**Hand-over: 10G rack cable, after the visit to the data-centre operator**

They link switches to servers and storage, within a rack and to the next one. They want a ready-made 10G SFP+ active optical cable with a plug fixed at each end, replaced as one piece. Technicians swap them live, from the aisle, with every port full.

- **Volume and cost:** 100,000 cables a year, at a factory cost of 18 dollars or less.
- **Length:** at least 7.0 m, at most 7.5 m.
- **Link:** 10.3125 Gb/s each way. Supply 3.14 to 3.46 V, at most 1 W an end. Case 0 to 70 °C.
- **Cage (SFF-8432):** opening 14 x 8.95 mm; plug body 13.55 x 8.55 mm within 0.15, 47.5 mm from stop to rear. Underside open for the last 10.4 mm, 11.9 mm wide. The cage's spring tongue catches a triangular post 2.65 x 2.6 x 0.65 mm under the plug, square face 45 mm from the rear.
- **Host connector:** card edge 9.2 x 1.0 mm, 3.2 mm inside the rear, its middle 2.75 mm over the underside; ten contacts a side at 0.8 mm pitch.
- **Ports:** side by side at 14.25 mm.
- **Handling:** freed with one hand and no tool by less than 30 N, and a 30 N tug does no harm. Insertion under 18 N, extraction under 12.5 N once unlatched.
- **Snagged cable:** 90 N must not pull it out of the plug, or the plug out of the cage.
- **Door:** shuts 70 mm in front of the cage mouths; the cable must turn down within that.
- **Cable:** at most 4.5 mm across. Whole product under 200 g.
- **Emissions:** EN 55032 class A with all ports filled.

We build pluggable optics. Our board plating is ENIG only, and our tools open in a straight line with two side slides at most.

The designer's answer:

The standard fixes the part of the plug inside the cage. My freedom lies in how it is built, how it lets go and how it holds the cable. Three loads matter: 90 N along the cable, 30 N on whatever the hand pulls, and the cage tongue's few newtons. I measure x from the stop face toward the cable and z up from the underside.

**Light, board and heat**

Seven metres is short for multimode fibre, so an 850 nm surface-emitting laser will do. Two packaged optical cans would fit, but each needs its own alignment and its own joint to the board. At 18 dollars I prefer bare dies on the board under one moulded lens block, aligned once while lit. ENIG plating means aluminium wedge bonds.

The beam leaves the board upward, turns at a 45° face and enters the fibre level, 2.3 mm above the board. Polycarbonate has an index of about 1.57 and reflects totally beyond 39.6°, so the face needs no coating. A bought MT ferrule, 4 mm long, sits dry on two 0.7 mm pegs. A spring-steel clip presses it home and roofs the mirror against dust. The finished cable end therefore plugs onto the finished board, with no glue between fibres and lenses.

From the ferrule to the anchor's outer end the fibres run 16.1 mm and drop 1.35 mm. I give them a slack S-bow. Its tighter bend is (13.3² + 1.41²) / (4 x 1.41) = 31.7 mm in radius.

The transceiver chip makes 0.25 W. A 3 mm silicone pad, squeezed to 2.55 mm, carries it to the lid. For a 3 W/m·K grade that is 0.25 x 0.00255 / (3 x 16e-6) = 13 K. The squeezed pad also holds the board on its ledges.

**Two shells that shut out radio noise**

Folded sheet is cheap, but it can't give post, ramps, board ledges and cable seat in one piece. Machining gives them all and costs too much at 200,000 a year. I choose zinc die casting with a straight pull, nickel plated, with a floor and lid 0.8 mm thick. The mass limit allows it: two solid zinc plugs of this outline would weigh 87 g.

The base carries everything. The cover's tongue goes under a bridge at the rear, and two M1.6 screws hold its nose. A long joint leaks, so ribs in the base bite 0.04 mm into the cover's skirts every 7 mm. A quarter wave at 10.3 GHz is 7.3 mm. A collar of 0.08 mm spring steel wraps the body. Its side fingers stand 7.12 mm from the centre where the cage wall is at 7.0, so they press and earth the shell.

**Letting go in a full row**

The nose is 13.8 mm wide, so neighbours stand 0.45 mm apart and no finger reaches a lever between them. The handle has to come out past the cable boot. I use a soft tab, pulled along the cable.

The tongue must then be pushed off a 0.65 mm post. A rocker on a pin would do it, but adds a pin and a cross-drilled hole. Instead an acetal slider under the nose has two thin tines, one each side of the post, with solid wedges at their tips. Pulled out 2.7 mm, the wedges run down 22° ramps in the base: 2.7 x tan 22° = 1.09 mm at the crown, a little less once the tine tilts. That clears the post by about 0.3 mm. The tongue's force goes straight through wedge into ramp, not into the thin tine. Tine strain is 3 x 0.8 x 1.09 / (2 x 11.5²) = 1.0%, which acetal takes.

A wire bail carries the pull round the boot. The bar is 10.15 mm above the lower legs, so 30 N puts 15 x 10.15 = 152 N·mm in each leg. In 1.2 mm wire that is 152 / 0.170 = 900 MPa. In 1.0 mm wire it would be 1,550 MPa, near yield even for spring wire. Inside the heel's 1.6 mm bend, curvature adds some 40% to the 900 MPa of the 1.2 mm wire: 1,250 MPa. The same offset tries to tip the slider, so the legs run on into tracks in the base and bear 26 mm behind the slider's jaws, with about 12 N in all. A joggle in each leg snaps into a jaw, so there is no weld.

A folded stainless clip, 0.25 mm thick, snaps over the nose. It is the slider's floor, the seat for two return springs (0.7 to 2.2 N together) and the outer stop.

The tab is TPU moulded over the bar, 48.6 mm long, and reaches 26 mm past the boot. Beside its slot two bands of 1.8 x 1.2 mm carry 30 N at about 7 MPa; TPU tears above 25 MPa.

**Holding 90 N of cable**

Two 3 mm cords side by side would be 6 mm wide. A flat twin of 2 mm legs is 3.7 mm. A round 3 mm cord would also pass, but a flat one is easier to hold against twisting. Gluing the jacket would load the jacket and not the yarn.

The aramid yarn is crimped between a turned brass anchor and a brass tube, and the anchor's flange sits in a groove of both shells. At the anchor's grooves the stress is 90 / 3.24 = 28 MPa; C360 brass yields above 120 MPa. The other end of the tube is pressed flat, squeezing the jacket from 2.0 to 1.65 mm, and the shells key the flat. At the latch post, 90 N over 3.4 mm² is 26 MPa in shear, where cast zinc takes some 210 MPa.

A slotted elastomer boot ends 27.3 mm from the stop face. With a 30 mm bend and half the cable's thickness, the turn is complete at 58.3 mm.

**Bought parts and order of assembly**

Screws, ferrules, chips, dies and cable are bought.

1. Reflow the board, bond the dies, align and glue the lens block.
2. Thread boot, crimp ring and anchor on the cable; crimp; glue and polish the fibres in the ferrule.
3. Push the ferrule on its pegs and fit its clip.
4. Lay board and cable end in the base, then the thermal pad.
5. Tuck in the cover's tongue, swing the cover down, drive two screws.
6. Snap the slider into the bail with its moulded tab, grease, swing them in, add springs and latch clip.
7. Slide the collar on from the rear and weld its seam. Program, test and label. The controller to be programmed isn't in the model yet; the board must gain it.

**Check against the brief**

- **Cost:** not costed; to be worked out before release. One lens block, cast shells, a weld-free bail and two screws a plug serve it.
- **Length:** met, about 7.1 m.
- **Data rate:** to be tested. Lenses of 0.37 mm radius focus at 0.37 / (1.57 - 1) = 0.65 mm, the space I gave them; at 0.4 mm the focus would lie 0.05 mm too far. Coupling loss still needs measuring.
- **Supply and power:** 0.35 W an end expected; to be measured over the voltage range.
- **0 to 70 °C:** to be tested.
- **Cage:** met in height (8.5 mm), length (47.5 mm), underside opening (10.4 x 11.9 mm) and post (2.65 x 2.6 x 0.65 mm, its face 45 mm from the rear). The width is met only as drawn. From 13.5 mm at the top, draft would narrow the underside to 13.3 mm, a miss of 0.1 mm. So the base is cast wider behind the collar, 13.65 mm at the top: 13.65 - 2 x 8.5 x tan 0.6° = 13.47 mm at the underside, and both lie within 13.4 to 13.7 mm. The collar's fingers take up the gap to the cage. Only 0.05 mm is left at the top for nickel and casting scatter, so the width is to be measured on the first plated castings, and the body drawn narrower if they exceed 13.7 mm.
- **Host connector:** card edge met, 9.2 x 1.0 mm with its middle at 2.75 mm; the contacts' pitch is left to the board's artwork and is to be checked there, with the longer ground pads for live swaps. ENIG gold is thin for sliding contacts; its wear must be tested.
- **Port pitch:** met, 13.8 mm at nose, clip and bail.
- **Release under 30 N:** estimated 6 to 8 N greased and 10 N dry; to be tested. Rough dry surfaces could raise it further, so the PTFE grease on ramps, tracks and clip is not optional.
- **30 N tug:** the tab holds by the sum above; the bail only if its wire is specified to yield above 1,250 MPa; jaws and spring seats to be tested.
- **Insertion and extraction:** to be tested.
- **90 N:** anchor and post met; the crimp's grip and the cover's screws, which take half the pull, to be tested.
- **Door:** met, 58.3 mm for the cable and 53.5 mm for the tab. The flat cable turns down easily; sideways it must first twist.
- **Cable width:** met, 3.7 mm.
- **Mass:** met. Even with solid zinc plugs, about 61 g of cable brings it to some 150 g, plus a few grams of small pieces.
- **Emissions:** to be tested.
- **Tools:** met as drawn. The shells draw straight, the slider needs two side slides, boot and lens block one each.

Two more points stay open. The ferrule clip has only 0.175 mm under the lid, against an expected scatter of about 0.13 mm; that stack must be worked out. And the shell is neither watertight nor dust-tight: 0.25 mm gaps over and under the card let fine dust in, and the ferrule clip roofs the mirror but leaves its sides open. It needs side flaps, which aren't drawn yet.

design.py (build123d, millimetres) builds the pieces and their assembly, and ends with product, the parts list, where each made piece names the folder of its shop programs. Its other words: bodies: what moves as one, the first standing still; joins: how the copies of a body hold; joints: a tree, each at 0 in the pose drawn; flexible: thin and springy; stops: copies that meet at the end of a range; followers: pushed along until they touch; springs: their two ends; cables: drawn only; order: each copy with the way it comes from, and how far; show: about six seconds of the product at work; set: formed after fitting; limbs: a latch, tab or flap that bends as part of its piece; yearly: how many are made in a year; spec: the ratings, loads, sizes and flows of such a product; tools: tool points with their payload.

FILE: design.py
"""10G SFP+ active optical cable, 7 m, with a pull-tab plug at each end."""
from math import copysign, cos, radians, sin, tan

from build123d import *


# A plug's frame: x from its stop face toward the cable, y across, z up from its underside.
# SFF-8432 module: body behind its collar, opening for the host's connector, latch post
REAR, HALF, HEIGHT, CORNER = -47.5, 6.825, 8.5, 0.5
OPEN_X, OPEN_HALF = REAR + 10.4, 5.95
POST_X, POST_L, POST_W, POST_H = REAR + 45, 2.65, 2.6, 0.65
# SFF-8083 card edge; its lower face lies 2.25 over the module's underside, its middle level with the host connector's slot
CARD_X, CARD_HALF, CARD_T, CARD_BEVEL, CARD_Z = REAR + 3.2, 4.6, 1.0, 0.3, 2.25
CARD_TOP = CARD_Z + CARD_T

# Shells
NOSE_L, NOSE_HALF, NOSE_TOP, SEAM = 7.5, 6.9, 8.65, 4.2
ROOM_HALF, LID_HALF, LID_TOP, BRIDGE_X, REAR_CHAMFER = 5.5, 5.35, 8.25, -46.1, 2.0
WALL, BLEND, OUT_DRAFT, IN_DRAFT, SHUT_DRAFT, PLAY = 0.8, 0.3, 0.6, 1.5, 3.0, 0.1
LID_X, CEILING = BRIDGE_X + 2 * PLAY, LID_TOP - WALL
BRIDGE_Z, LEDGE_HALF, ROOM_END, SADDLE_X, FLOOR_END = 7.35, 4.5, 2.5, -2.6, -17.0
DECK_X, DECK_Z = -11.5, 3.0  # the roof of the ramps
# Crush ribs wedge the lid's skirts, the board's notches and the anchor's flange; those on the walls stand a quarter wave apart
CRUSH, RIB_X, RIB_PITCH, RIBS, RIB_R, RIB_TOP = 0.04, -36.5, 7.0, 6, 0.6, 7.0
KEY_X, KEY_Y, KEY_D, KEY_H, KEY_TAPER, FOOT_X = -32.5, 5.3, 1.8, 1.5, 6, -26.5
SCREW_X, SCREW_Y, SCREW_D, SCREW_HEAD, SCREW_BORE, SCREW_SUNK = 4.3, 4.8, 1.6, 3.0, 3.2, 0.5
SCREW_L, SCREW_HEAD_H, SCREW_PITCH, SCREW_CORE = 6.0, 1.0, 0.35, 1.25
SCREWS = [(SCREW_X, SCREW_Y), (SCREW_X, -SCREW_Y)]
LABEL_X, LABEL_L, LABEL_W, LABEL_T, SOFT_CORNER = -31.2, 29.0, 10.0, 0.1, 0.5

# EMI collar, in a recess of the shells; a finger or tongue is (x, lift) at its root, crest and tip
COLLAR_X, COLLAR_END, COLLAR_T, COLLAR_R, SLIT, COLLAR_SEAM, RECESS = -16.1, -0.2, 0.08, CORNER, 0.3, 0.04, 0.1
COLLAR_HALF, COLLAR_H = 6.65, HEIGHT - 2 * RECESS
FINGER, FINGER_PITCH, SIDE_PITCH = [(-3.4, 0), (-1.0, 0.4), (-0.25, 0.3)], 2.4, 2.3
FINGER_W, SIDE_W = FINGER_PITCH - SLIT, SIDE_PITCH - SLIT
TOP_FINGERS = [k * FINGER_PITCH for k in (-1.5, -0.5, 0.5, 1.5)]
SIDE_FINGERS = [k * SIDE_PITCH for k in (-1, 0, 1)]
TONGUE, TONGUE_Y, TONGUE_W, TONGUE_END = [(-11.8, 0), (-5.0, 0.45), (-4.2, 0.1)], 3.25, 2.3, -3.85
UNDER_FINGER, LATCH_NOTCH_X = 4.4, -7.0
BARB, BARB_Y, BARB_W = [(-12.6, 0), (COLLAR_X, -0.4)], 3.2, 1.2

# Release: solid wedges on the slider's tines run down ramps in the base and press the cage's tongue 1 mm off the post.
# Ramps, tracks and the clip's floor get a film of PTFE grease; the tab then frees the plug at 6 to 8 N (10 N dry)
STROKE, RAMP_ANGLE, CHANNEL_Z = 2.7, 22, 0.95
TINE_IN, TINE_OUT, TINE_ROOT, TINE_Z, TINE_T = 1.5, 2.3, 6.0, 0.05, 0.8
WEDGE_X, WEDGE_Z, WEDGE_TOE, WEDGE_ANGLE = -5.5, 2.1, 0.7, 31  # its crown on the ramp, and the lead-in behind it
SLIDER_X, SLIDER_END, SLIDER_HALF, SLIDER_Z, RAIL_IN, JAW_X, JAW_Z = 0.8, 7.4, 5.45, -1.3, 3.8, 1.6, 1.6
SPRING_X, SPRING_L, SPRING_Y, SPRING_Z = 1.6, 5.0, 3.25, -0.45
SPRING_D, SPRING_WIRE, SPRING_FREE, TROUGH_D, SPIGOT_D, SPIGOT_L = 1.5, 0.16, 6.4, 1.6, 1.0, 1.2
SEAT_X, SEAT_IN, SEAT_OUT, SEAT_TOP = SPRING_X + SPRING_L, 2.7, 4.65, TINE_Z - PLAY
SEAT_EDGE, SEAT_BEVEL = SPRING_Y - TROUGH_D / 2, 0.6  # each seat reaches across its spring's end coil; its corner clears the bent tine
CLIP_X, CLIP_END, CLIP_T, CLIP_R, CLIP_Z, CLIP_TOP = SLIDER_X + PLAY, 6.7, 0.25, 0.25, -1.6, 4.0
CLIP_LIP, CLIP_NOTCH, CLIP_RELIEF = 6.15, 2.0, 0.4
SEAT_LINE = [(SEAT_X - CLIP_R - CLIP_T, CLIP_Z + CLIP_T / 2), (SEAT_X + CLIP_T / 2, CLIP_Z + CLIP_T / 2), (SEAT_X + CLIP_T / 2, SEAT_TOP)]

# Bail: the corners of one leg, from its end over joggle, heel and knee to the cross bar
WIRE_D, WIRE_R, WIRE_CHAMFER = 1.2, 1.6, 0.2
RUNNER_X, RUNNER_Y, RUNNER_Z, LEG_Z = -24.5, 5.25, 0.8, -0.1
JOGGLE = [(1.1, RUNNER_Y, RUNNER_Z), (2.1, RUNNER_Y, LEG_Z)]  # drives the slider, whose jaws it lies in
BAIL_HALF, BAR_X, BAR_Z = 6.3, 6.0, 10.05
BAIL = [(RUNNER_X, RUNNER_Y, RUNNER_Z), *JOGGLE, (9.6, 6.0, LEG_Z), (8.9, BAIL_HALF, 9.2), (BAR_X, BAIL_HALF, BAR_Z)]
BAIL_PATH = [(x, -y, z) for x, y, z in BAIL] + BAIL[::-1]
TRACK_X, TRACK_HALF, TRACK_Z, TRACK_WALL = RUNNER_X - 0.3, WIRE_D / 2 + PLAY, 1.75, 0.6
TRACK_IN = RUNNER_Y - TRACK_HALF
TRACK_ROOF = [(TRACK_X, RUNNER_Z + TRACK_HALF), (TRACK_X + 10, TRACK_Z), (NOSE_L, TRACK_Z)]  # rises clear of the wire as it bows

# Pull tab, from the bail's cross bar; (x, thickness) where its thickness changes
TAB_L, TAB_W, TAB_EDGE, TAB_RISE = 48.6, 11.4, 0.3, 12
TAB_STEPS = [(0, 2.4), (14.7, 2.4), (16.4, 1.2), (39.7, 1.2), (40.7, 2.0), (TAB_L + 1, 2.0)]
TAB_SLOT_X, TAB_SLOT, TAB_FIELD_X, TAB_FIELD = 28.3, (22.0, 7.8), 9.6, (6.6, 8.6)
TAB_AT = Pos(BAR_X, 0, BAR_Z) * Rot(0, -TAB_RISE, 0)

# Boot, from the nose's end; sections are (width, height)
BOOT_L, BOOT_R, BOOT_FLANGE_T = 19.8, 1.2, 0.9
BOOT_FLANGE, BOOT_ROOT, BOOT_TIP = (10.8, 6.6), (6.2, 4.4), (5.0, 3.3)
BOOT_SLOT_X, BOOT_SLOT, BOOT_PITCH, BOOT_SLOTS, BOOT_SPINE = 7.5, 0.8, 3.0, 4, 2.0
BOOT_LIP_L, BOOT_NECK_L, BOOT_LIP, BOOT_NECK = 1.3, 0.9, (7.0, 4.8), (7.0, 3.6)
BOOT_THROAT, BOOT_GRIP = (4.0, 2.2), (3.5, 1.8)  # the bore closes on the jacket toward the tip
# Anchor; the yarn between it and the crimp ring is left out
ANCHOR_X, ANCHOR_D, ANCHOR_BORE, ANCHOR_FLANGE, ANCHOR_FLANGE_T = -1.5, 3.6, 2.6, 5.6, 1.0
ANCHOR_L, ANCHOR_CHAMFER, ANCHOR_MOUTH, GROOVES, GROOVE_W, GROOVE_D = 4.0, 0.2, 0.4, (1.7, 2.7), 0.5, 3.3
# Crimp ring: a tube, slid over the yarn up to the flange, closed on the anchor and pressed flat on the jacket; the flat keys it in the shells
TUBE_D, TUBE_WALL, RING_X, RING_L = 4.5, 0.3, ANCHOR_X + ANCHOR_FLANGE_T, 7.7
RING_CLOSED, RING_ROUND, RING_STEP, RING_FLAT = (4.3, 4.2), ANCHOR_L - ANCHOR_FLANGE_T, 1.2, (5.75, 2.25)

# Board and optics
BOARD_HALF, BOARD_SHOULDER, BOARD_END = 5.0, -37.8, -13.4
WAIST_X, WAIST_HALF = TRACK_X - TRACK_WALL - 2 * PLAY, TRACK_IN - TRACK_WALL - 0.15  # between the bail's tracks
CHIP_X, CHIP_W, CHIP_H, PAD_T, PAD_SQUEEZE = -30.0, 4.0, 0.9, 3.0, 0.45  # the pad holds the board down on its ledges
DIE_X, DIE_H, FIBRE_Y, BEAM_Z = -20.0, 0.2, 0.875, 2.3
LENS_BACK, LENS_FACE, LENS_HALF, LENS_H, LENS_WALL = -4.0, 2.4, 3.7, 3.4, 1.0
LENS_R, LENS_SAG, FOCUS = 0.37, 0.1, 0.65
LENS_ROOM, SHELF_END = DIE_H + FOCUS + LENS_SAG, LENS_FACE + 2.8
# Short MT ferrule of IEC 61754-5, with the fibres in its third and tenth holes
MT_FACE, MT_COLLAR, MT_L, MT_COLLAR_L, PEG_D, PEG_PITCH, PEG_L = (6.4, 2.5), (7.0, 3.0), 4.0, 0.8, 0.7, 4.6, 1.5
MT_TAIL = LENS_FACE + MT_L
# Ferrule clip: roofs the mirror and presses the dry ferrule on the lens block with 4 N; a leg is (reach, z) at its tip, crest and root
GRIP_T, GRIP_R, GRIP_HALF, GRIP_FORK, GRIP_Z = 0.15, 0.6, 4.2, 1.6, 3.95
GRIP_HOOK, GRIP_FINGER = [(0.6, 0.7), (0, 1.5), (0.45, GRIP_Z)], [(0.5, 1.5), (-0.1, BEAM_Z), (1.0, GRIP_Z)]
GRIP_LINE = [(LENS_BACK - u, z) for u, z in GRIP_HOOK] + [(MT_TAIL + u, z) for u, z in reversed(GRIP_FINGER)]

LEG_D, LEG_PITCH, COIL_Y = 2.0, 1.7, 71
FIBRE_BOW = (2.8, 0.06)  # run and rise of the slack; the bend-insensitive fibres lie loose in the jacket, which takes any more
# Each turn of the 7 m coil: its reach to the right, back, left and front, and its height
TURNS = [(69, 70, 106, 79, 10), (96, 89, 98, 76, 2), (94, 86, 91, 73, 2), (92, 83, 89, 70, 2), (90, 81, 87, 67, 2),
         (88, 78, 85, 64, 2), (86, 76, 83, 61, 2), (83, 74, 81, 58, 2), (83, 68, 81, 58, 6), (85, 70, 83, 61, 6),
         (87, 72, 85, 65, 6), (89, 74, 87, 69, 6), (91, 77, 89, 73, 6), (93, 79, 91, 83, 6)]
PLUG_Z = COLLAR_HALF + COLLAR_T + FINGER[1][1]
PLUGS = [Location(Plane((x, y, PLUG_Z), (-side * cos(radians(a)), -sin(radians(a)), 0), (side * sin(radians(a)), -cos(radians(a)), 0)))
         for side, x, y, a in ((-1, -56, 0, 18), (1, 56, -2, 12))]


def plan(x0, x1, half, z, y=0, radius=0):
    """A level rectangle at height z."""
    with BuildSketch(Plane.XY.offset(z)) as sketch:
        with Locations(((x0 + x1) / 2, y)):
            Rectangle(x1 - x0, 2 * half)
        if radius:
            fillet(sketch.vertices(), radius)
    return sketch.sketch


def side_view(points, y=0):
    """An outline of (x, z) points, standing at y."""
    with BuildSketch(Plane.XZ.offset(-y)) as sketch:
        Polygon(*points, align=None)
    return sketch.sketch


def section(x, size, radius, z=0):
    """A rounded rectangle across the plug."""
    with BuildSketch(Plane.YZ.offset(x)) as sketch:
        with Locations((0, z)):
            RectangleRounded(*size, radius)
    return sketch.sketch


def strip(points, thickness, radius, width):
    """A bent strip along a middle line of (x, z) points."""
    with BuildPart() as part:
        with BuildSketch(Plane.XZ):
            with BuildLine():
                FilletPolyline(*points, radius=radius + thickness / 2)
            trace(line_width=thickness)
        extrude(amount=width / 2, both=True)
    return part.part


def oval(x, size, z=0):
    """A section across the plug with half-round edges; round, if its sizes are equal."""
    with BuildSketch(Plane.YZ.offset(x)) as sketch:
        with Locations((0, z)):
            SlotOverall(*size) if size[0] > size[1] else Circle(size[0] / 2)
    return sketch.sketch


def shell_section(x, half=HALF, inset=0):
    """The body's outline, with its draft."""
    top = HEIGHT - inset
    foot = half - (top - inset) * tan(radians(OUT_DRAFT))
    with BuildSketch(Plane.YZ.offset(x)) as sketch:
        Polygon((-foot, inset), (foot, inset), (half, top), (-half, top), align=None)
        fillet(sketch.vertices(), CORNER)
    return sketch.sketch


def cable_seat():
    """The room for fibres, anchor, crimp ring and boot, half in each shell."""
    lip_x, neck_x = NOSE_L - BOOT_NECK_L - BOOT_LIP_L - PLAY, NOSE_L - BOOT_NECK_L
    step_x, wide = RING_X + RING_ROUND, RING_FLAT[0] + 2 * PLAY
    rooms = [(SADDLE_X - 1, step_x, (TUBE_D, TUBE_D)), (ANCHOR_X - PLAY, RING_X, [ANCHOR_FLANGE + 2 * PLAY] * 2),
             (step_x - PLAY, step_x + RING_STEP + PLAY, (wide + PLAY, TUBE_D + PLAY)), (step_x, lip_x, (wide, RING_FLAT[1] + PLAY))]
    with BuildPart() as seat:
        for x0, x1, size in rooms:
            extrude(oval(x0, size, SEAM), x1 - x0)
        extrude(section(lip_x, [s + PLAY for s in BOOT_LIP], BOOT_R, SEAM), neck_x - lip_x)
        extrude(section(neck_x, BOOT_NECK, BOOT_R, SEAM), 2)
    return seat.part


def lean(z, z0=SEAM):
    """How far a face on which the die halves shut has leaned at height z."""
    return (z - z0) * tan(radians(SHUT_DRAFT))


def wall_end(z):
    """Where the base's walls end, against the cover's cap."""
    return lean(NOSE_TOP, z) - PLAY / 2


def make_base(tapped=True):
    recess_x, shoulder = COLLAR_X - PLAY, TRACK_HALF + TRACK_WALL
    with BuildPart() as base:
        # body, recessed under the collar but for the seat of the cage's tongue, and its ends
        extrude(shell_section(REAR), recess_x - REAR)
        extrude(shell_section(recess_x, COLLAR_HALF, RECESS), SLIDER_X - recess_x)
        extrude(plan(LATCH_NOTCH_X + PLAY, SLIDER_X, UNDER_FINGER - FINGER_W / 2 - PLAY, 0), RECESS)
        extrude(side_view([(REAR + REAR_CHAMFER, 0), (SLIDER_X, 0), (SLIDER_X, SEAM), (wall_end(SEAM), SEAM), (wall_end(HEIGHT), HEIGHT),
                           (REAR + 0.6, HEIGHT), (REAR, HEIGHT - 0.6), (REAR + PLAY, REAR_CHAMFER)]), HALF, both=True, mode=Mode.INTERSECT)
        # nose, with the two feet that stop on the cage's mouth
        extrude(plan(0, NOSE_L, NOSE_HALF, SEAM), CHANNEL_Z - SEAM, taper=OUT_DRAFT)
        for side in (1, -1):
            extrude(plan(0, SLIDER_X, (TRACK_IN - SEAT_IN) / 2, RECESS, side * (TRACK_IN + SEAT_IN) / 2), CLIP_Z - RECESS)
        # room for the board, on ledges
        extrude(plan(BRIDGE_X, ROOM_END, ROOM_HALF, HEIGHT, radius=0.6), CARD_Z - HEIGHT, taper=IN_DRAFT, mode=Mode.SUBTRACT)
        extrude(plan(REAR - 1, BRIDGE_X + 1, ROOM_HALF, HEIGHT), LID_TOP - HEIGHT, taper=IN_DRAFT, mode=Mode.SUBTRACT)
        extrude(plan(OPEN_X - 1, DECK_X, LEDGE_HALF, CARD_Z), -0.25, mode=Mode.SUBTRACT)
        extrude(plan(OPEN_X + WALL, FLOOR_END, LEDGE_HALF, CARD_Z, radius=0.6), WALL - CARD_Z, mode=Mode.SUBTRACT)
        fillet(base.edges().filter_by_position(Axis.Z, WALL - 0.01, WALL + 0.01).filter_by(Plane.XY), BLEND)
        loft([plan(REAR - 1, OPEN_X, OPEN_HALF, 0), plan(REAR - 1, OPEN_X - lean(BRIDGE_Z, 0), OPEN_HALF - PLAY, BRIDGE_Z)],
             ruled=True, mode=Mode.SUBTRACT)
        # keys for the board, which rise from the floor, and ribs for the lid's skirts
        with BuildSketch(Plane.XY.offset(WALL)):
            with Locations((KEY_X, KEY_Y), (KEY_X, -KEY_Y)):
                Circle(KEY_D / 2 + CRUSH + (CARD_Z - WALL) * tan(radians(KEY_TAPER)))
        extrude(amount=CARD_Z + KEY_H - WALL, taper=KEY_TAPER)
        rib_y = LID_HALF - (CEILING - CARD_Z) * tan(radians(IN_DRAFT)) - CRUSH + RIB_R
        with BuildSketch(Plane.XY.offset(CARD_Z)):
            with Locations((RIB_X + (RIBS - 1) * RIB_PITCH / 2, 0)), GridLocations(RIB_PITCH, 2 * rib_y, RIBS, 2):
                Circle(RIB_R)
        extrude(amount=RIB_TOP - CARD_Z, taper=IN_DRAFT)
        # shoulders over the tracks, deck, and cable saddle with ribs behind the anchor's flange
        for side in (1, -1):
            extrude(plan(TRACK_X - TRACK_WALL, DECK_X + 1, shoulder - PLAY, WALL, side * (RUNNER_Y - PLAY)), TRACK_Z + TRACK_WALL - WALL)
        extrude(plan(DECK_X, SADDLE_X + 1, ROOM_HALF, CARD_Z), DECK_Z - CARD_Z)
        extrude(plan(SADDLE_X, ROOM_END + 1, ROOM_HALF + PLAY, CARD_Z), SEAM - CARD_Z, taper=IN_DRAFT)
        add(cable_seat(), mode=Mode.SUBTRACT)
        with BuildSketch(Plane.XY.offset(CARD_Z)):
            with Locations((ANCHOR_X + CRUSH - BLEND, 0)), GridLocations(0, (ANCHOR_FLANGE + TUBE_D) / 2, 1, 2):
                Circle(BLEND + lean(DECK_Z, CARD_Z))
        extrude(amount=SEAM - CARD_Z, taper=SHUT_DRAFT)
        # underside: ramps for the wedges, tracks for the bail's ends, room for the slider's jaws and the collar's barbs, latch post
        slope, back = tan(radians(RAMP_ANGLE)), WEDGE_X - WEDGE_TOE - 0.3
        ramp = [(back, -1), (1, -1), (1, CHANNEL_Z), (WEDGE_X + (WEDGE_Z - CHANNEL_Z) / slope, CHANNEL_Z),
                (WEDGE_X - 2 * PLAY / slope, WEDGE_Z + 2 * PLAY), (back, WEDGE_Z + 2 * PLAY)]
        jaw_in = RAIL_IN - PLAY
        for side in (1, -1):
            extrude(side_view(ramp, side * (TINE_IN + TINE_OUT) / 2), (TINE_OUT - TINE_IN) / 2 + 0.15, both=True, mode=Mode.SUBTRACT)
            extrude(side_view([(TRACK_X, -1), *TRACK_ROOF, (NOSE_L, -1)], side * RUNNER_Y), TRACK_HALF, both=True, mode=Mode.SUBTRACT)
            extrude(plan(SLIDER_X, NOSE_L, (NOSE_HALF - jaw_in) / 2, 0, side * (NOSE_HALF + jaw_in) / 2), TRACK_Z, mode=Mode.SUBTRACT)
            extrude(plan(recess_x, BARB[0][0], BARB_W / 2 + PLAY, RECESS, side * BARB_Y), PLAY - BARB[1][1], mode=Mode.SUBTRACT)
        with BuildPart(mode=Mode.ADD):
            with BuildSketch():
                Polygon((POST_X - POST_L, 0), (POST_X, -POST_W / 2), (POST_X, POST_W / 2), align=None)
            extrude(amount=-POST_H)
            extrude(side_view([(POST_X - POST_L, 0), (POST_X - POST_L, -POST_H), (POST_X - 0.8, -POST_H)]), POST_W, both=True, mode=Mode.SUBTRACT)
        # recesses and ledges for the latch clip
        with BuildSketch(Plane.YZ.offset(SLIDER_X)):
            with Locations((0, SEAM / 2)):
                Rectangle(2 * NOSE_HALF + 1, SEAM + 1)
                Rectangle(2 * (CLIP_LIP - PLAY), SEAM + 1, mode=Mode.SUBTRACT)
            RectangleRounded(2 * (NOSE_HALF - CLIP_T), 2 * (CLIP_TOP - CLIP_T), CLIP_R, mode=Mode.SUBTRACT)
        extrude(amount=CLIP_END + PLAY - SLIDER_X, mode=Mode.SUBTRACT)
        if tapped:
            with Locations(*[(x, y, SEAM) for x, y in SCREWS]):
                Hole(SCREW_D / 2, SEAM)  # M1.6
    return base.part

def make_cover():
    skirt_z, skirt_y, recess_x = 5.7, LID_HALF - WALL / 2, COLLAR_X - PLAY
    nest, nest_z = CHIP_W / 2 + 2 * PLAY, CARD_TOP + CHIP_H + PAD_T - PAD_SQUEEZE
    with BuildPart() as cover:
        # nose cap
        extrude(plan(-1, NOSE_L, NOSE_HALF, SEAM), NOSE_TOP - SEAM, taper=OUT_DRAFT)
        fillet(cover.edges().group_by(Axis.Z)[-1], CORNER)
        extrude(side_view([(-2, SEAM), (lean(NOSE_TOP), SEAM), (0, NOSE_TOP), (-2, NOSE_TOP)]), NOSE_HALF, both=True, mode=Mode.SUBTRACT)
        # lid, with a ridge that guards the collar's edge, skirts inside the walls and a tongue that goes under the bridge
        extrude(plan(LID_X, 1, LID_HALF, LID_TOP, radius=0.5), -WALL)
        extrude(side_view([(recess_x - 0.5, LID_TOP), (1, LID_TOP), (1, HEIGHT - RECESS), (recess_x, HEIGHT - RECESS), (recess_x, HEIGHT),
                           (recess_x - 0.25, HEIGHT)]), LID_HALF, both=True)
        for side in (1, -1):
            extrude(plan(LID_X + 1, SADDLE_X + 1, WALL / 2, CEILING, side * skirt_y), skirt_z - CEILING, taper=IN_DRAFT)
        extrude(side_view([(REAR + 0.4, BRIDGE_Z - 0.7), (LID_X + 1.5, BRIDGE_Z - 0.7), (LID_X + 1.5, CEILING), (LID_X, CEILING),
                           (LID_X, BRIDGE_Z), (REAR + 0.4, BRIDGE_Z)]), LEDGE_HALF + PLAY, both=True)
        # shield wall and feet, which clear the thickest card; nest for the thermal pad
        extrude(plan(OPEN_X, OPEN_X + 1.1, LID_HALF, CEILING), CARD_TOP + PLAY - CEILING, taper=IN_DRAFT)
        extrude(plan(OPEN_X, OPEN_X + 1.1, LEDGE_HALF, CARD_TOP), 0.25, mode=Mode.SUBTRACT)
        for side in (1, -1):
            extrude(plan(FOOT_X - 1, FOOT_X + 1, 0.5, CEILING, side * (LID_HALF - 0.5)), CARD_TOP + PLAY - CEILING, taper=IN_DRAFT)
        extrude(plan(CHIP_X - nest - WALL, CHIP_X + nest + WALL, nest + WALL, CEILING, radius=1.2), nest_z - 1 - CEILING, taper=IN_DRAFT)
        extrude(plan(CHIP_X - nest, CHIP_X + nest, nest, nest_z - 1, radius=0.5), 1, taper=IN_DRAFT, mode=Mode.SUBTRACT)
        fillet([e for e in cover.edges().filter_by_position(Axis.Z, CEILING - 0.01, CEILING + 0.01)
                if abs(e.center().Y) < LEDGE_HALF - 2 * PLAY and OPEN_X - 1 < e.center().X < DECK_X], BLEND)
        # cable saddle, which laps the joint between walls and cap; pockets and screw holes
        extrude(plan(SADDLE_X, ROOM_END, LID_HALF, CEILING), SEAM - CEILING, taper=IN_DRAFT)
        for side in (1, -1):
            extrude(plan(SLIDER_X, ROOM_END, WALL, SEAM, side * (LID_HALF - WALL)), CEILING - SEAM, taper=IN_DRAFT, mode=Mode.SUBTRACT)
        add(cable_seat(), mode=Mode.SUBTRACT)
        with Locations(*[(x, y, NOSE_TOP - SCREW_SUNK - SCREW_HEAD_H + (SCREW_BORE - SCREW_D) / 2) for x, y in SCREWS]):
            CounterSinkHole(SCREW_D / 2 + PLAY, SCREW_BORE / 2, NOSE_TOP, counter_sink_angle=90)
    return cover.part


def make_collar():
    top, under = Pos(0, 0, COLLAR_H), Rot(180, 0, 0)
    sides = [Pos(0, side * COLLAR_HALF, COLLAR_H / 2) * Rot(-side * 90, 0, 0) for side in (1, -1)]
    leaves = [(FINGER, FINGER_W, 0, [top * Pos(0, y) for y in TOP_FINGERS] + [under * Pos(0, y) for y in (UNDER_FINGER, -UNDER_FINGER)]),
              (FINGER, SIDE_W, 0, [side * Pos(0, y) for side in sides for y in SIDE_FINGERS]),
              (TONGUE, TONGUE_W, TONGUE_END, [top * Pos(0, y) for y in (TONGUE_Y, -TONGUE_Y)]),
              (BARB, BARB_W, REAR, [under * Pos(0, y) for y in (BARB_Y, -BARB_Y)])]
    with BuildPart() as collar:
        with BuildSketch(Plane.YZ.offset(COLLAR_X)):
            with Locations((0, COLLAR_H / 2)):
                RectangleRounded(2 * (COLLAR_HALF + COLLAR_T), COLLAR_H + 2 * COLLAR_T, COLLAR_R + COLLAR_T)
                RectangleRounded(2 * COLLAR_HALF, COLLAR_H, COLLAR_R, mode=Mode.SUBTRACT)
            with Locations((0, COLLAR_H)):
                Rectangle(COLLAR_SEAM, 1, mode=Mode.SUBTRACT)
        extrude(amount=COLLAR_END - COLLAR_X)
        extrude(plan(LATCH_NOTCH_X, 0, UNDER_FINGER - FINGER_W / 2, 0), -1, mode=Mode.SUBTRACT)
        for line, width, end, places in leaves:
            root = line[0][0] - copysign(SLIT / 2, end - line[0][0])
            for place in places:
                extrude(place * plan(*sorted((root, end)), width / 2 + SLIT, 0), COLLAR_T, mode=Mode.SUBTRACT)
            with Locations(*places):
                add(strip([(x, lift + COLLAR_T / 2) for x, lift in [(root, 0), *line]], COLLAR_T, COLLAR_R, width))
    return collar.part


def tine_profile():
    """A tine and its wedge, from the root along the underside and back over the crown."""
    top, toe = TINE_Z + TINE_T, WEDGE_X - WEDGE_TOE
    return [(TINE_ROOT, TINE_Z), (WEDGE_X, TINE_Z), (toe, TINE_Z + 0.5), (toe, WEDGE_Z), (WEDGE_X, WEDGE_Z),
            (WEDGE_X + (WEDGE_Z - top) / tan(radians(WEDGE_ANGLE)), top), (TINE_ROOT, top)]


def make_slider():
    top, stop, bed = TINE_Z + TINE_T, SEAT_X - STROKE, RUNNER_Y - WIRE_D / 2
    block = [(SLIDER_X, SLIDER_Z), (stop - CLIP_R, SLIDER_Z), (stop, SLIDER_Z + CLIP_R), (stop, top), (SLIDER_X, top)]
    with BuildPart() as slider:
        # plate and tines
        extrude(plan(SLIDER_X, SLIDER_END, bed, TINE_Z), TINE_T)
        chamfer(slider.edges().group_by(Axis.X)[-1].sort_by(Axis.Z)[-1], 0.15)  # leads under the boot's flange
        extrude(plan(0, TINE_ROOT, SEAT_IN, TINE_Z), TINE_T, mode=Mode.SUBTRACT)
        for side in (1, -1):
            extrude(side_view(tine_profile(), side * TINE_IN), TINE_OUT - TINE_IN, dir=(0, side, 0))
            # blocks that seat the springs, slide on the clip's floor and end the stroke; jaws round the bail's joggles
            extrude(side_view(block, side * SEAT_IN), SLIDER_HALF - SEAT_IN, dir=(0, side, 0))
            extrude(plan(JAW_X, stop, (SLIDER_HALF - RAIL_IN) / 2, top, side * (SLIDER_HALF + RAIL_IN) / 2), JAW_Z - top)
            chamfer(slider.edges(Select.LAST).group_by(Axis.Z)[-1].sort_by(Axis((0, 0, 0), (0, side, 0)))[-1], 0.5)  # spreads the bail's legs
            with Locations((0, side * (bed + WIRE_D), 0)):
                add(strip([(x, z) for x, _, z in BAIL[:4]], WIRE_D, WIRE_R - WIRE_D / 2, 2 * WIRE_D), mode=Mode.SUBTRACT)
            extrude(plan(SPRING_X, TINE_ROOT, (RAIL_IN - SEAT_IN) / 2, top, side * (RAIL_IN + SEAT_IN) / 2), SLIDER_Z - top, mode=Mode.SUBTRACT)
        # troughs and spigots for the springs
        with BuildSketch(Plane.YZ.offset(SPRING_X)):
            with Locations((SPRING_Y, SPRING_Z - 1), (-SPRING_Y, SPRING_Z - 1)):
                SlotCenterToCenter(2, TROUGH_D, rotation=90)
        extrude(amount=SLIDER_END - SPRING_X, mode=Mode.SUBTRACT)
        with BuildSketch(Plane.YZ.offset(SPRING_X)):
            with Locations((SPRING_Y, SPRING_Z), (-SPRING_Y, SPRING_Z)):
                Circle(SPIGOT_D / 2)
        extrude(amount=SPIGOT_L)
    return slider.part


def make_latch_clip():
    size, middle = (2 * NOSE_HALF, CLIP_TOP - CLIP_Z), (CLIP_TOP + CLIP_Z) / 2
    with BuildPart() as clip:
        extrude(section(CLIP_X, size, CLIP_R + CLIP_T, middle), CLIP_END - CLIP_X)
        extrude(section(CLIP_X, [s - 2 * CLIP_T for s in size], CLIP_R, middle), CLIP_END - CLIP_X, mode=Mode.SUBTRACT)
        extrude(plan(0, NOSE_L, CLIP_LIP, CLIP_TOP), -1, mode=Mode.SUBTRACT)
        extrude(plan(0, CLIP_NOTCH, SEAT_IN, CLIP_Z), 1, mode=Mode.SUBTRACT)  # room for the cage's tongue
        extrude(plan(SEAT_LINE[0][0], NOSE_L, SEAT_OUT + CLIP_RELIEF, CLIP_Z), 1, mode=Mode.SUBTRACT)
        with GridLocations(0, SEAT_EDGE + SEAT_OUT, 1, 2):  # spring seats, which also end the stroke
            add(strip(SEAT_LINE, CLIP_T, CLIP_R, SEAT_OUT - SEAT_EDGE))
        chamfer(clip.edges().filter_by(Axis.X).filter_by_position(Axis.Y, -SPRING_Y, SPRING_Y).group_by(Axis.Z)[-1], SEAT_BEVEL)
    return clip.part


def make_bail():
    with BuildPart() as bail:
        with BuildLine() as path:
            FilletPolyline(*BAIL_PATH, radius=WIRE_R)
        with BuildSketch(Plane(BAIL_PATH[0], z_dir=(1, 0, 0))):
            Circle(WIRE_D / 2)
        sweep(path=path.wire())
        chamfer(bail.edges().group_by(Axis.X)[0], WIRE_CHAMFER)
    return bail.part


def make_pull_tab(on_bail=True):
    root = TAB_STEPS[0][1] / 2
    with BuildPart() as tab:
        with BuildSketch(Plane.XZ):
            Polygon(*[(x, -t / 2) for x, t in TAB_STEPS], *[(x, t / 2) for x, t in reversed(TAB_STEPS)], align=None)
            Circle(root)
        extrude(amount=TAB_W, both=True)
        with BuildSketch():
            with Locations((TAB_L / 2 - TAB_W / 2, 0)):
                SlotOverall(TAB_L + TAB_W, TAB_W)
            with Locations((TAB_SLOT_X, 0)):
                SlotOverall(*TAB_SLOT, mode=Mode.SUBTRACT)
        extrude(amount=2 * root, both=True, mode=Mode.INTERSECT)
        fillet([e for f in tab.faces() if abs(f.normal_at().Z) < 0.01 and f.center().X > 0 for e in f.edges() if abs(e.tangent_at().Z) < 0.9], TAB_EDGE)
        with BuildSketch(Plane.XY.offset(root)):
            with Locations((TAB_FIELD_X, 0)):
                RectangleRounded(*TAB_FIELD, 1)
        extrude(amount=-0.2, mode=Mode.SUBTRACT)
        if on_bail:
            add(TAB_AT.inverse() * make_bail(), mode=Mode.SUBTRACT)
    return tab.part


def boot_bore():
    stations = [(-BOOT_NECK_L - BOOT_LIP_L, RING_FLAT), (RING_X + RING_L + PLAY - NOSE_L, RING_FLAT), (BOOT_FLANGE_T, BOOT_THROAT), (BOOT_L, BOOT_GRIP)]
    return loft([oval(x, size) for x, size in stations], ruled=True, mode=Mode.PRIVATE)


def make_boot():
    with BuildPart() as boot:
        extrude(section(-BOOT_NECK_L, BOOT_LIP, BOOT_R), -BOOT_LIP_L)
        extrude(section(0, BOOT_NECK, BOOT_R), -BOOT_NECK_L)
        extrude(section(0, BOOT_FLANGE, BOOT_R), BOOT_FLANGE_T)
        loft([section(BOOT_FLANGE_T, BOOT_ROOT, BOOT_R), section(BOOT_L, BOOT_TIP, BOOT_R)])
        add(boot_bore(), mode=Mode.SUBTRACT)
        with BuildSketch():  # slots in the edges, and between them in the flat sides
            with Locations((BOOT_SLOT_X + (BOOT_SLOTS - 1) * BOOT_PITCH / 2, 0)):
                with GridLocations(BOOT_PITCH, BOOT_SPINE + BOOT_ROOT[0], BOOT_SLOTS, 2):
                    Rectangle(BOOT_SLOT, BOOT_ROOT[0])
                with GridLocations(BOOT_PITCH, 0, BOOT_SLOTS + 1, 1):
                    Rectangle(BOOT_SLOT, BOOT_SPINE)
        extrude(amount=BOOT_ROOT[1], both=True, mode=Mode.SUBTRACT)
    return boot.part


def make_anchor():
    with BuildPart() as anchor:
        with BuildSketch(Plane.XZ):
            Rectangle(ANCHOR_D / 2, ANCHOR_L, align=Align.MIN)
            Rectangle(ANCHOR_FLANGE / 2, ANCHOR_FLANGE_T, align=Align.MIN)
            with Locations(*[(GROOVE_D / 2, z) for z in GROOVES]):  # the yarn is pressed into these
                Rectangle(1, GROOVE_W, align=Align.MIN, mode=Mode.SUBTRACT)
        revolve(axis=Axis.Z)
        chamfer(anchor.edges().group_by(Axis.Z)[-1], ANCHOR_CHAMFER)
        Hole(ANCHOR_BORE / 2)
        chamfer(anchor.edges().group_by(Axis.Z)[0].sort_by(SortBy.RADIUS)[0], ANCHOR_MOUTH)
    return anchor.part


def make_crimp_ring():
    stations = [(0, RING_CLOSED), (RING_ROUND, RING_CLOSED), (RING_ROUND + RING_STEP, RING_FLAT), (RING_L, RING_FLAT)]
    with BuildPart() as ring:
        for wall, mode in ((0, Mode.ADD), (TUBE_WALL, Mode.SUBTRACT)):
            loft([oval(x, [s - 2 * wall for s in size]) for x, size in stations], ruled=True, mode=mode)
    return ring.part


def board_outline():
    half = [(CARD_X, CARD_HALF), (BOARD_SHOULDER, CARD_HALF), (BOARD_SHOULDER + 0.4, BOARD_HALF), (WAIST_X, BOARD_HALF), (WAIST_X, WAIST_HALF), (BOARD_END, WAIST_HALF)]
    with BuildSketch() as outline:
        Polygon(*[(x, -y) for x, y in half], *reversed(half), align=None)
        fillet([v for v in outline.vertices() if v.X > CARD_X and abs(v.Y) < BOARD_HALF], 0.5)
        with Locations((KEY_X, KEY_Y), (KEY_X, -KEY_Y)):
            Circle(KEY_D / 2, mode=Mode.SUBTRACT)
    return outline.sketch


def make_board():
    with BuildPart() as board:
        extrude(board_outline(), CARD_T)
        chamfer(board.edges().filter_by(Axis.Y).group_by(Axis.X)[0], CARD_BEVEL)
    return board.part


def make_lens_block():
    deck = LENS_ROOM + LENS_WALL
    with BuildPart() as lens:
        extrude(plan(LENS_BACK, SHELF_END, LENS_HALF, 0), LENS_H, taper=1)
        # a shelf lies under the ferrule; the 45 degree face mirrors the beams between the dies and the fibres
        extrude(side_view([(LENS_BACK, 0), (SHELF_END, 0), (SHELF_END, LENS_WALL), (LENS_FACE, LENS_WALL), (LENS_FACE, LENS_H),
                           (LENS_H - BEAM_Z, LENS_H), (deck - BEAM_Z, deck), (LENS_BACK, deck)]), LENS_HALF, both=True, mode=Mode.INTERSECT)
        extrude(plan(LENS_BACK + LENS_WALL, LENS_WALL, LENS_HALF - LENS_WALL, 0, radius=0.5), LENS_ROOM, mode=Mode.SUBTRACT)
        fillet(lens.edges().filter_by_position(Axis.Z, LENS_ROOM - 0.01, LENS_ROOM + 0.01), BLEND)
        extrude(section(LENS_FACE, (2 * FIBRE_Y + 0.8, 0.8), 0.3, BEAM_Z), -FOCUS - LENS_SAG, mode=Mode.SUBTRACT)
        with BuildSketch(Plane.YZ.offset(LENS_FACE)):
            with Locations((PEG_PITCH / 2, BEAM_Z), (-PEG_PITCH / 2, BEAM_Z)):
                Circle(PEG_D / 2)
        extrude(amount=PEG_L)
        chamfer(lens.edges(Select.LAST).group_by(Axis.X)[-1], 0.1)
        with GridLocations(0, 2 * FIBRE_Y, 1, 2):  # a lens over each die and before each fibre
            with Locations((0, 0, DIE_H + FOCUS + LENS_R), (LENS_FACE - FOCUS - LENS_R, 0, BEAM_Z)):
                Sphere(LENS_R, rotation=(90, 0, 180))
    return lens.part


def make_ferrule():
    with BuildPart() as ferrule:
        extrude(section(0, MT_FACE, 0.1), MT_L)
        extrude(section(MT_L, MT_COLLAR, 0.1), -MT_COLLAR_L)
        with BuildSketch(Plane.YZ):
            with GridLocations(PEG_PITCH, 0, 2, 1):
                Circle(PEG_D / 2)
        extrude(amount=MT_L, mode=Mode.SUBTRACT)
    return ferrule.part


def make_ferrule_clip():
    with BuildPart() as clip:
        add(strip(GRIP_LINE, GRIP_T, GRIP_R, 2 * GRIP_HALF))
        extrude(plan(MT_TAIL - MT_COLLAR_L, MT_TAIL + 1, GRIP_FORK, 0), GRIP_Z + 1, mode=Mode.SUBTRACT)  # for the fibres
    return clip.part


def make_chip():
    with BuildPart() as chip:
        Box(CHIP_W, CHIP_W, CHIP_H, align=(Align.CENTER, Align.CENTER, Align.MIN))
    return chip.part


def make_thermal_pad():
    with BuildPart() as pad:
        extrude(plan(-CHIP_W / 2, CHIP_W / 2, CHIP_W / 2, 0, radius=SOFT_CORNER), PAD_T)
    return pad.part


def make_label():
    with BuildPart() as label:
        extrude(plan(-LABEL_L / 2, LABEL_L / 2, LABEL_W / 2, 0, radius=SOFT_CORNER), LABEL_T)
    return label.part


def make_spring():
    with BuildPart() as spring:
        with BuildSketch():
            Circle(SPRING_D / 2)
            Circle(SPRING_D / 2 - SPRING_WIRE, mode=Mode.SUBTRACT)
        extrude(amount=SPRING_L)
    return spring.part


def make_screw():
    with BuildPart() as screw:
        with BuildSketch(Plane.XZ):
            Polygon((0, 0), (0, -SCREW_L), (SCREW_D / 2, -SCREW_L), (SCREW_D / 2, -SCREW_HEAD_H),
                    (SCREW_HEAD / 2, (SCREW_HEAD - SCREW_D) / 2 - SCREW_HEAD_H), (SCREW_HEAD / 2, 0), align=None)
        revolve(axis=Axis.Z)
        with PolarLocations(0, 2, angular_range=180):  # cross recess
            add(extrude(side_view([(-0.85, 0), (-0.3, -0.8), (0.3, -0.8), (0.85, 0)]), 0.2, both=True, mode=Mode.PRIVATE), mode=Mode.SUBTRACT)
    return screw.part


def at(plug, x, y, z):
    """A point of a plug, in the product's frame."""
    return (plug * Pos(x, y, z)).position


def way(plug, x, y, z):
    return at(plug, x, y, z) - plug.position

def cable_leg(offset):
    """One leg of the twin cable, from the left anchor round the coil to the right one."""
    left, right = [[["frame", at(plug, x, side * offset, SEAM), way(plug, side, 0, 0)] for x in (ANCHOR_X + ANCHOR_L, NOSE_L + BOOT_L)]
                   for plug, side in zip(PLUGS, (1, -1))]
    reaches = [(reach, z) for *turn, z in TURNS for reach in turn]
    coil = []
    for quarter, ((r0, z0), (r1, z1)) in enumerate(zip(reaches, reaches[1:])):
        for a in (0, radians(45)):  # each quarter turn is part of an ellipse
            point = Vector(r0 * cos(a), r1 * sin(a), (z0 + z1) / 2 if a else z0).rotate(Axis.Z, 90 * quarter)
            coil.append(["frame", point + (0, COIL_Y, offset), Vector(-r0 * sin(a), r1 * cos(a)).normalized().rotate(Axis.Z, 90 * quarter)])
    return {"d": LEG_D, "finish": "#ff8a14 plastic", "through": left + coil + right[::-1]}


def fibre(plug, side):
    """A coated fibre from the ferrule over a slack bow into its leg of the cable, at a radius of 30 or more."""
    start, end = Vector(DIE_X + MT_TAIL, side * FIBRE_Y, CARD_TOP + BEAM_Z), Vector(ANCHOR_X + ANCHOR_L, side * LEG_PITCH / 2, SEAM)
    crest = start + (FIBRE_BOW[0], 0, FIBRE_BOW[1])
    points = [(start, (1, 0, 0))]
    for a, b in ((start, crest), (crest, end)):
        run = b - a
        points += [(a + run / 2, Vector(run.X / 2, run.Y, run.Z).normalized()), (b, (1, 0, 0))]
    return {"d": 0.25, "finish": "clear", "through": [["frame", at(plug, *p), way(plug, *d)] for p, d in points]}


def steps(n, plug):
    """The order of assembly of plug n."""
    def put(names, direction, travel=15):
        return {"put": names, "from": way(plug, *direction), "travel": travel}

    up, down, out = (0, 0, 1), (0, 0, -1), (1, 0, 0)
    pair = (2 * n - 1, 2 * n)
    return [put([f"Base-{n}"], up),
            {"group": f"engine {n}", "steps": [{"put": [f"Board-{n}"]}, put([f"Transceiver chip-{n}"], up), put([f"Lens block-{n}"], up),
                                               put([f"Ferrule-{n}"], out), put([f"Ferrule clip-{n}"], up)]},
            put([f"@engine {n}"], up),
            # boot, ring, anchor and ferrule are already on the cable, and go in with the board
            {"group": f"cable end {n}", "steps": [{"put": [f"Anchor-{n}"]}, put([f"Crimp ring-{n}"], out), put([f"Boot-{n}"], out)]},
            put([f"@cable end {n}"], up), put([f"Thermal pad-{n}"], up),
            {"put": [f"Cover-{n}"], "turn": {"at": at(plug, BRIDGE_X, 0, BRIDGE_Z), "axis": way(plug, 0, -1, 0), "angle": 8},
             "path": [way(plug, 1.5, 0, 0), way(plug, 0, 0, 15)]},
            put([f"Screw-{k}" for k in pair], up),
            # the tab is already moulded on the bail, whose legs straddle the boot and then spread over the slider's jaws with 9 N
            {"group": f"release {n}", "steps": [{"put": [f"Slider-{n}"]}, put([f"Bail-{n}"], up), put([f"Pull tab-{n}"], up)]},
            {**put([f"@release {n}"], out, 50), "turn": {"at": (plug * TAB_AT).position, "axis": way(plug, 0, -1, 0), "angle": 10}},
            # two pins hold the springs back while a fixture spreads the clip
            put([f"Return spring-{k}" for k in pair], out), put([f"Latch clip-{n}"], down),
            # the collar closes into its recess by its own spring; its seam is then pressed shut and laser welded
            put([f"EMI collar-{n}"], (-1, 0, 0), 50), put([f"Label-{n}"], up)]


if __name__ == "__main__":
    base, cover, collar, label, screw = make_base(), make_cover(), make_collar(), make_label(), make_screw()
    slider, bail, tab, spring, clip = make_slider(), make_bail(), make_pull_tab(), make_spring(), make_latch_clip()
    board, chip, pad, lens, ferrule = make_board(), make_chip(), make_thermal_pad(), make_lens_block(), make_ferrule()
    ferrule_clip, anchor, ring, boot = make_ferrule_clip(), make_anchor(), make_crimp_ring(), make_boot()
    along = Rot(0, 90, 0)
    assembly = Compound(children=[
        *[plug * base for plug in PLUGS],  # Base
        *[plug * cover for plug in PLUGS],  # Cover
        *[plug * Pos(x, y, NOSE_TOP - SCREW_SUNK) * screw for plug in PLUGS for x, y in SCREWS],  # Screw
        *[plug * Pos(0, 0, RECESS) * collar for plug in PLUGS],  # EMI collar
        *[plug * Pos(LABEL_X, 0, LID_TOP) * label for plug in PLUGS],  # Label
        *[plug * slider for plug in PLUGS],  # Slider
        *[plug * bail for plug in PLUGS],  # Bail
        *[plug * TAB_AT * tab for plug in PLUGS],  # Pull tab
        *[plug * Pos(SPRING_X, y, SPRING_Z) * along * spring for plug in PLUGS for y in (SPRING_Y, -SPRING_Y)],  # Return spring
        *[plug * clip for plug in PLUGS],  # Latch clip
        *[plug * Pos(0, 0, CARD_Z) * board for plug in PLUGS],  # Board
        *[plug * Pos(CHIP_X, 0, CARD_TOP) * chip for plug in PLUGS],  # Transceiver chip
        *[plug * Pos(CHIP_X, 0, CARD_TOP + CHIP_H) * pad for plug in PLUGS],  # Thermal pad
        *[plug * Pos(DIE_X, 0, CARD_TOP) * lens for plug in PLUGS],  # Lens block
        *[plug * Pos(DIE_X + LENS_FACE, 0, CARD_TOP + BEAM_Z) * ferrule for plug in PLUGS],  # Ferrule
        *[plug * Pos(DIE_X, 0, CARD_TOP) * ferrule_clip for plug in PLUGS],  # Ferrule clip
        *[plug * Pos(ANCHOR_X, 0, SEAM) * along * anchor for plug in PLUGS],  # Anchor
        *[plug * Pos(RING_X, 0, SEAM) * ring for plug in PLUGS],  # Crimp ring
        *[plug * Pos(NOSE_L, 0, SEAM) * boot for plug in PLUGS],  # Boot
    ])

ENDS = list(enumerate(PLUGS, 1))
# The lens block is aligned on the lit dies before its glue sets
JOINS = [("Transceiver chip", "Board", "solder"), ("Lens block", "Board", "glue"), ("Crimp ring", "Anchor", "crimp"), ("Label", "Cover", "glue"),
         ("EMI collar", "Base", "snap"), ("Latch clip", "Base", "snap"), ("Slider", "Bail", "snap"), ("Pull tab", "Bail", "overmould")]
product = {
    "name": "10G SFP+ active optical cable, 7 m",
    "yearly": 100000,
    "pieces": {
        "Base": {"folder": "base", "material": "zinc", "finish": "nickel"},
        "Cover": {"folder": "cover", "material": "zinc", "finish": "nickel"},
        "EMI collar": {"folder": "emi_collar", "material": "stainless spring steel 301", "finish": "stainless steel", "flexible": True},
        "Label": {"folder": "label", "material": "PET", "finish": "white plastic"},
        "Slider": {"folder": "slider", "material": "acetal (POM)", "finish": "light grey plastic", "flexible": True},
        "Bail": {"folder": "bail", "material": "stainless spring steel 301", "finish": "stainless steel"},
        "Pull tab": {"folder": "pull_tab", "material": "TPU", "finish": "#2c2c30 plastic"},
        "Return spring": {"folder": "return_spring", "material": "stainless steel 304", "finish": "stainless steel"},
        "Latch clip": {"folder": "latch_clip", "material": "stainless steel 304", "finish": "stainless steel", "flexible": True},  # half-hard strip
        "Board": {"folder": "board", "material": "FR4", "finish": "green"},
        "Thermal pad": {"folder": "thermal_pad", "material": "silicone", "finish": "grey rubber"},  # soft, ceramic-filled gap pad
        "Lens block": {"folder": "lens_block", "material": "PC", "finish": "clear"},
        "Ferrule clip": {"folder": "ferrule_clip", "material": "stainless spring steel 301", "finish": "stainless steel", "flexible": True},
        "Anchor": {"folder": "anchor", "material": "brass C360", "finish": "brass"},
        "Crimp ring": {"folder": "crimp_ring", "material": "brass C260", "finish": "brass", "set": True},
        "Boot": {"folder": "boot", "material": "TPE", "finish": "black rubber"},
        "Screw": {"bought": "ISO 7046 countersunk cross-recess screw M1.6x6, thread lock", "material": "stainless steel 304", "finish": "stainless steel", "grams": 0.1,
                  "threads": [{"male": True, "d": SCREW_D, "pitch": SCREW_PITCH, "from": [0, 0, -SCREW_HEAD_H], "to": [0, 0, -SCREW_L]}]},
        "Transceiver chip": {"bought": "10G laser driver and limiting amplifier, three-wire control, QFN-24 4 x 4, 3.3 V 0.25 W", "finish": "black plastic", "grams": 0.04},
        "Ferrule": {"bought": "MT ferrule, multimode, 4 long", "material": "PPS-GF40", "finish": "black plastic", "grams": 0.1},
    },
    "bodies": {"frame": [], **{f"release {n}": [f"Slider-{n}", f"Bail-{n}", f"Pull tab-{n}"] for n, _ in ENDS}},
    "joins": [[f"{a}-{n}", f"{b}-{n}", how] for n, _ in ENDS for a, b, how in JOINS],
    "joints": [{"name": f"pull {n}", "type": "slide", "on": "frame", "moves": f"release {n}", "at": at(plug, SCREW_X, 0, 0),
                "axis": way(plug, 1, 0, 0), "range": [0, STROKE]} for n, plug in ENDS],
    "stops": [{"joint": f"pull {n}", "at": end, "between": [f"Slider-{n}", f"{stop}-{n}"]} for n, _ in ENDS for end, stop in ((0, "Base"), (STROKE, "Latch clip"))],
    # the tines bend all along their length
    "limbs": [{"name": f"tines {n}", "of": f"Slider-{n}", "box": [[WEDGE_X - 1, -TINE_OUT - PLAY, -1], [TINE_ROOT, TINE_OUT + PLAY, DECK_Z]],
               "at": at(plug, TINE_ROOT, 0, TINE_Z + TINE_T / 2), "axis": way(plug, 0, -1, 0), "range": [0, 6]} for n, plug in ENDS],
    "followers": [{"joint": f"tines {n}", "between": [f"tines {n}", f"Base-{n}"], "toward": -1} for n, _ in ENDS],
    "springs": [{"copy": f"Return spring-{2 * n - 1 + k}", "from": [f"release {n}", at(plug, SPRING_X, y, SPRING_Z)], "to": ["frame", at(plug, SEAT_X, y, SPRING_Z)]}
                for n, plug in ENDS for k, y in enumerate((SPRING_Y, -SPRING_Y))],
    "cables": [cable_leg(side * LEG_PITCH / 2) for side in (1, -1)] + [fibre(plug, side) for plug in PLUGS for side in (1, -1)],
    "order": [step for n, plug in ENDS for step in steps(n, plug)],
    "show": [{"move": {f"pull {n}": end}, "seconds": 1.5} for n, _ in ENDS for end in (STROKE, 0)],
    "spec": {"mates": [["Base-1", "SFP module"], ["Ferrule-1", "MT ferrule"]],
             "swap": {"pull": way(PLUGS[0], 1, 0, 0), "grip": "Pull tab-1", "release": "pull 1", "tools": False},
             "work": [{"drive": "pull 1", "by": "finger", "out": "tines 1", "travel": 5}],
             "loads": [{"joint": "pull 1", "newtons": 30},
                       {"on": "Bail-1", "newtons": 30, "way": way(PLUGS[0], 1, 0, 0), "at": at(PLUGS[0], BAR_X, 0, BAR_Z)},
                       {"on": "Anchor-1", "newtons": 90, "way": way(PLUGS[0], 1, 0, 0), "at": at(PLUGS[0], RING_X + RING_ROUND / 2, 0, SEAM)},
                       {"on": "Base-1", "newtons": 90, "way": way(PLUGS[0], -1, 0, 0), "at": at(PLUGS[0], POST_X, 0, -POST_H / 2)}],
             "volts": 3.3, "watts": 0.7, "celsius": [0, 70]},  # both plugs together
}
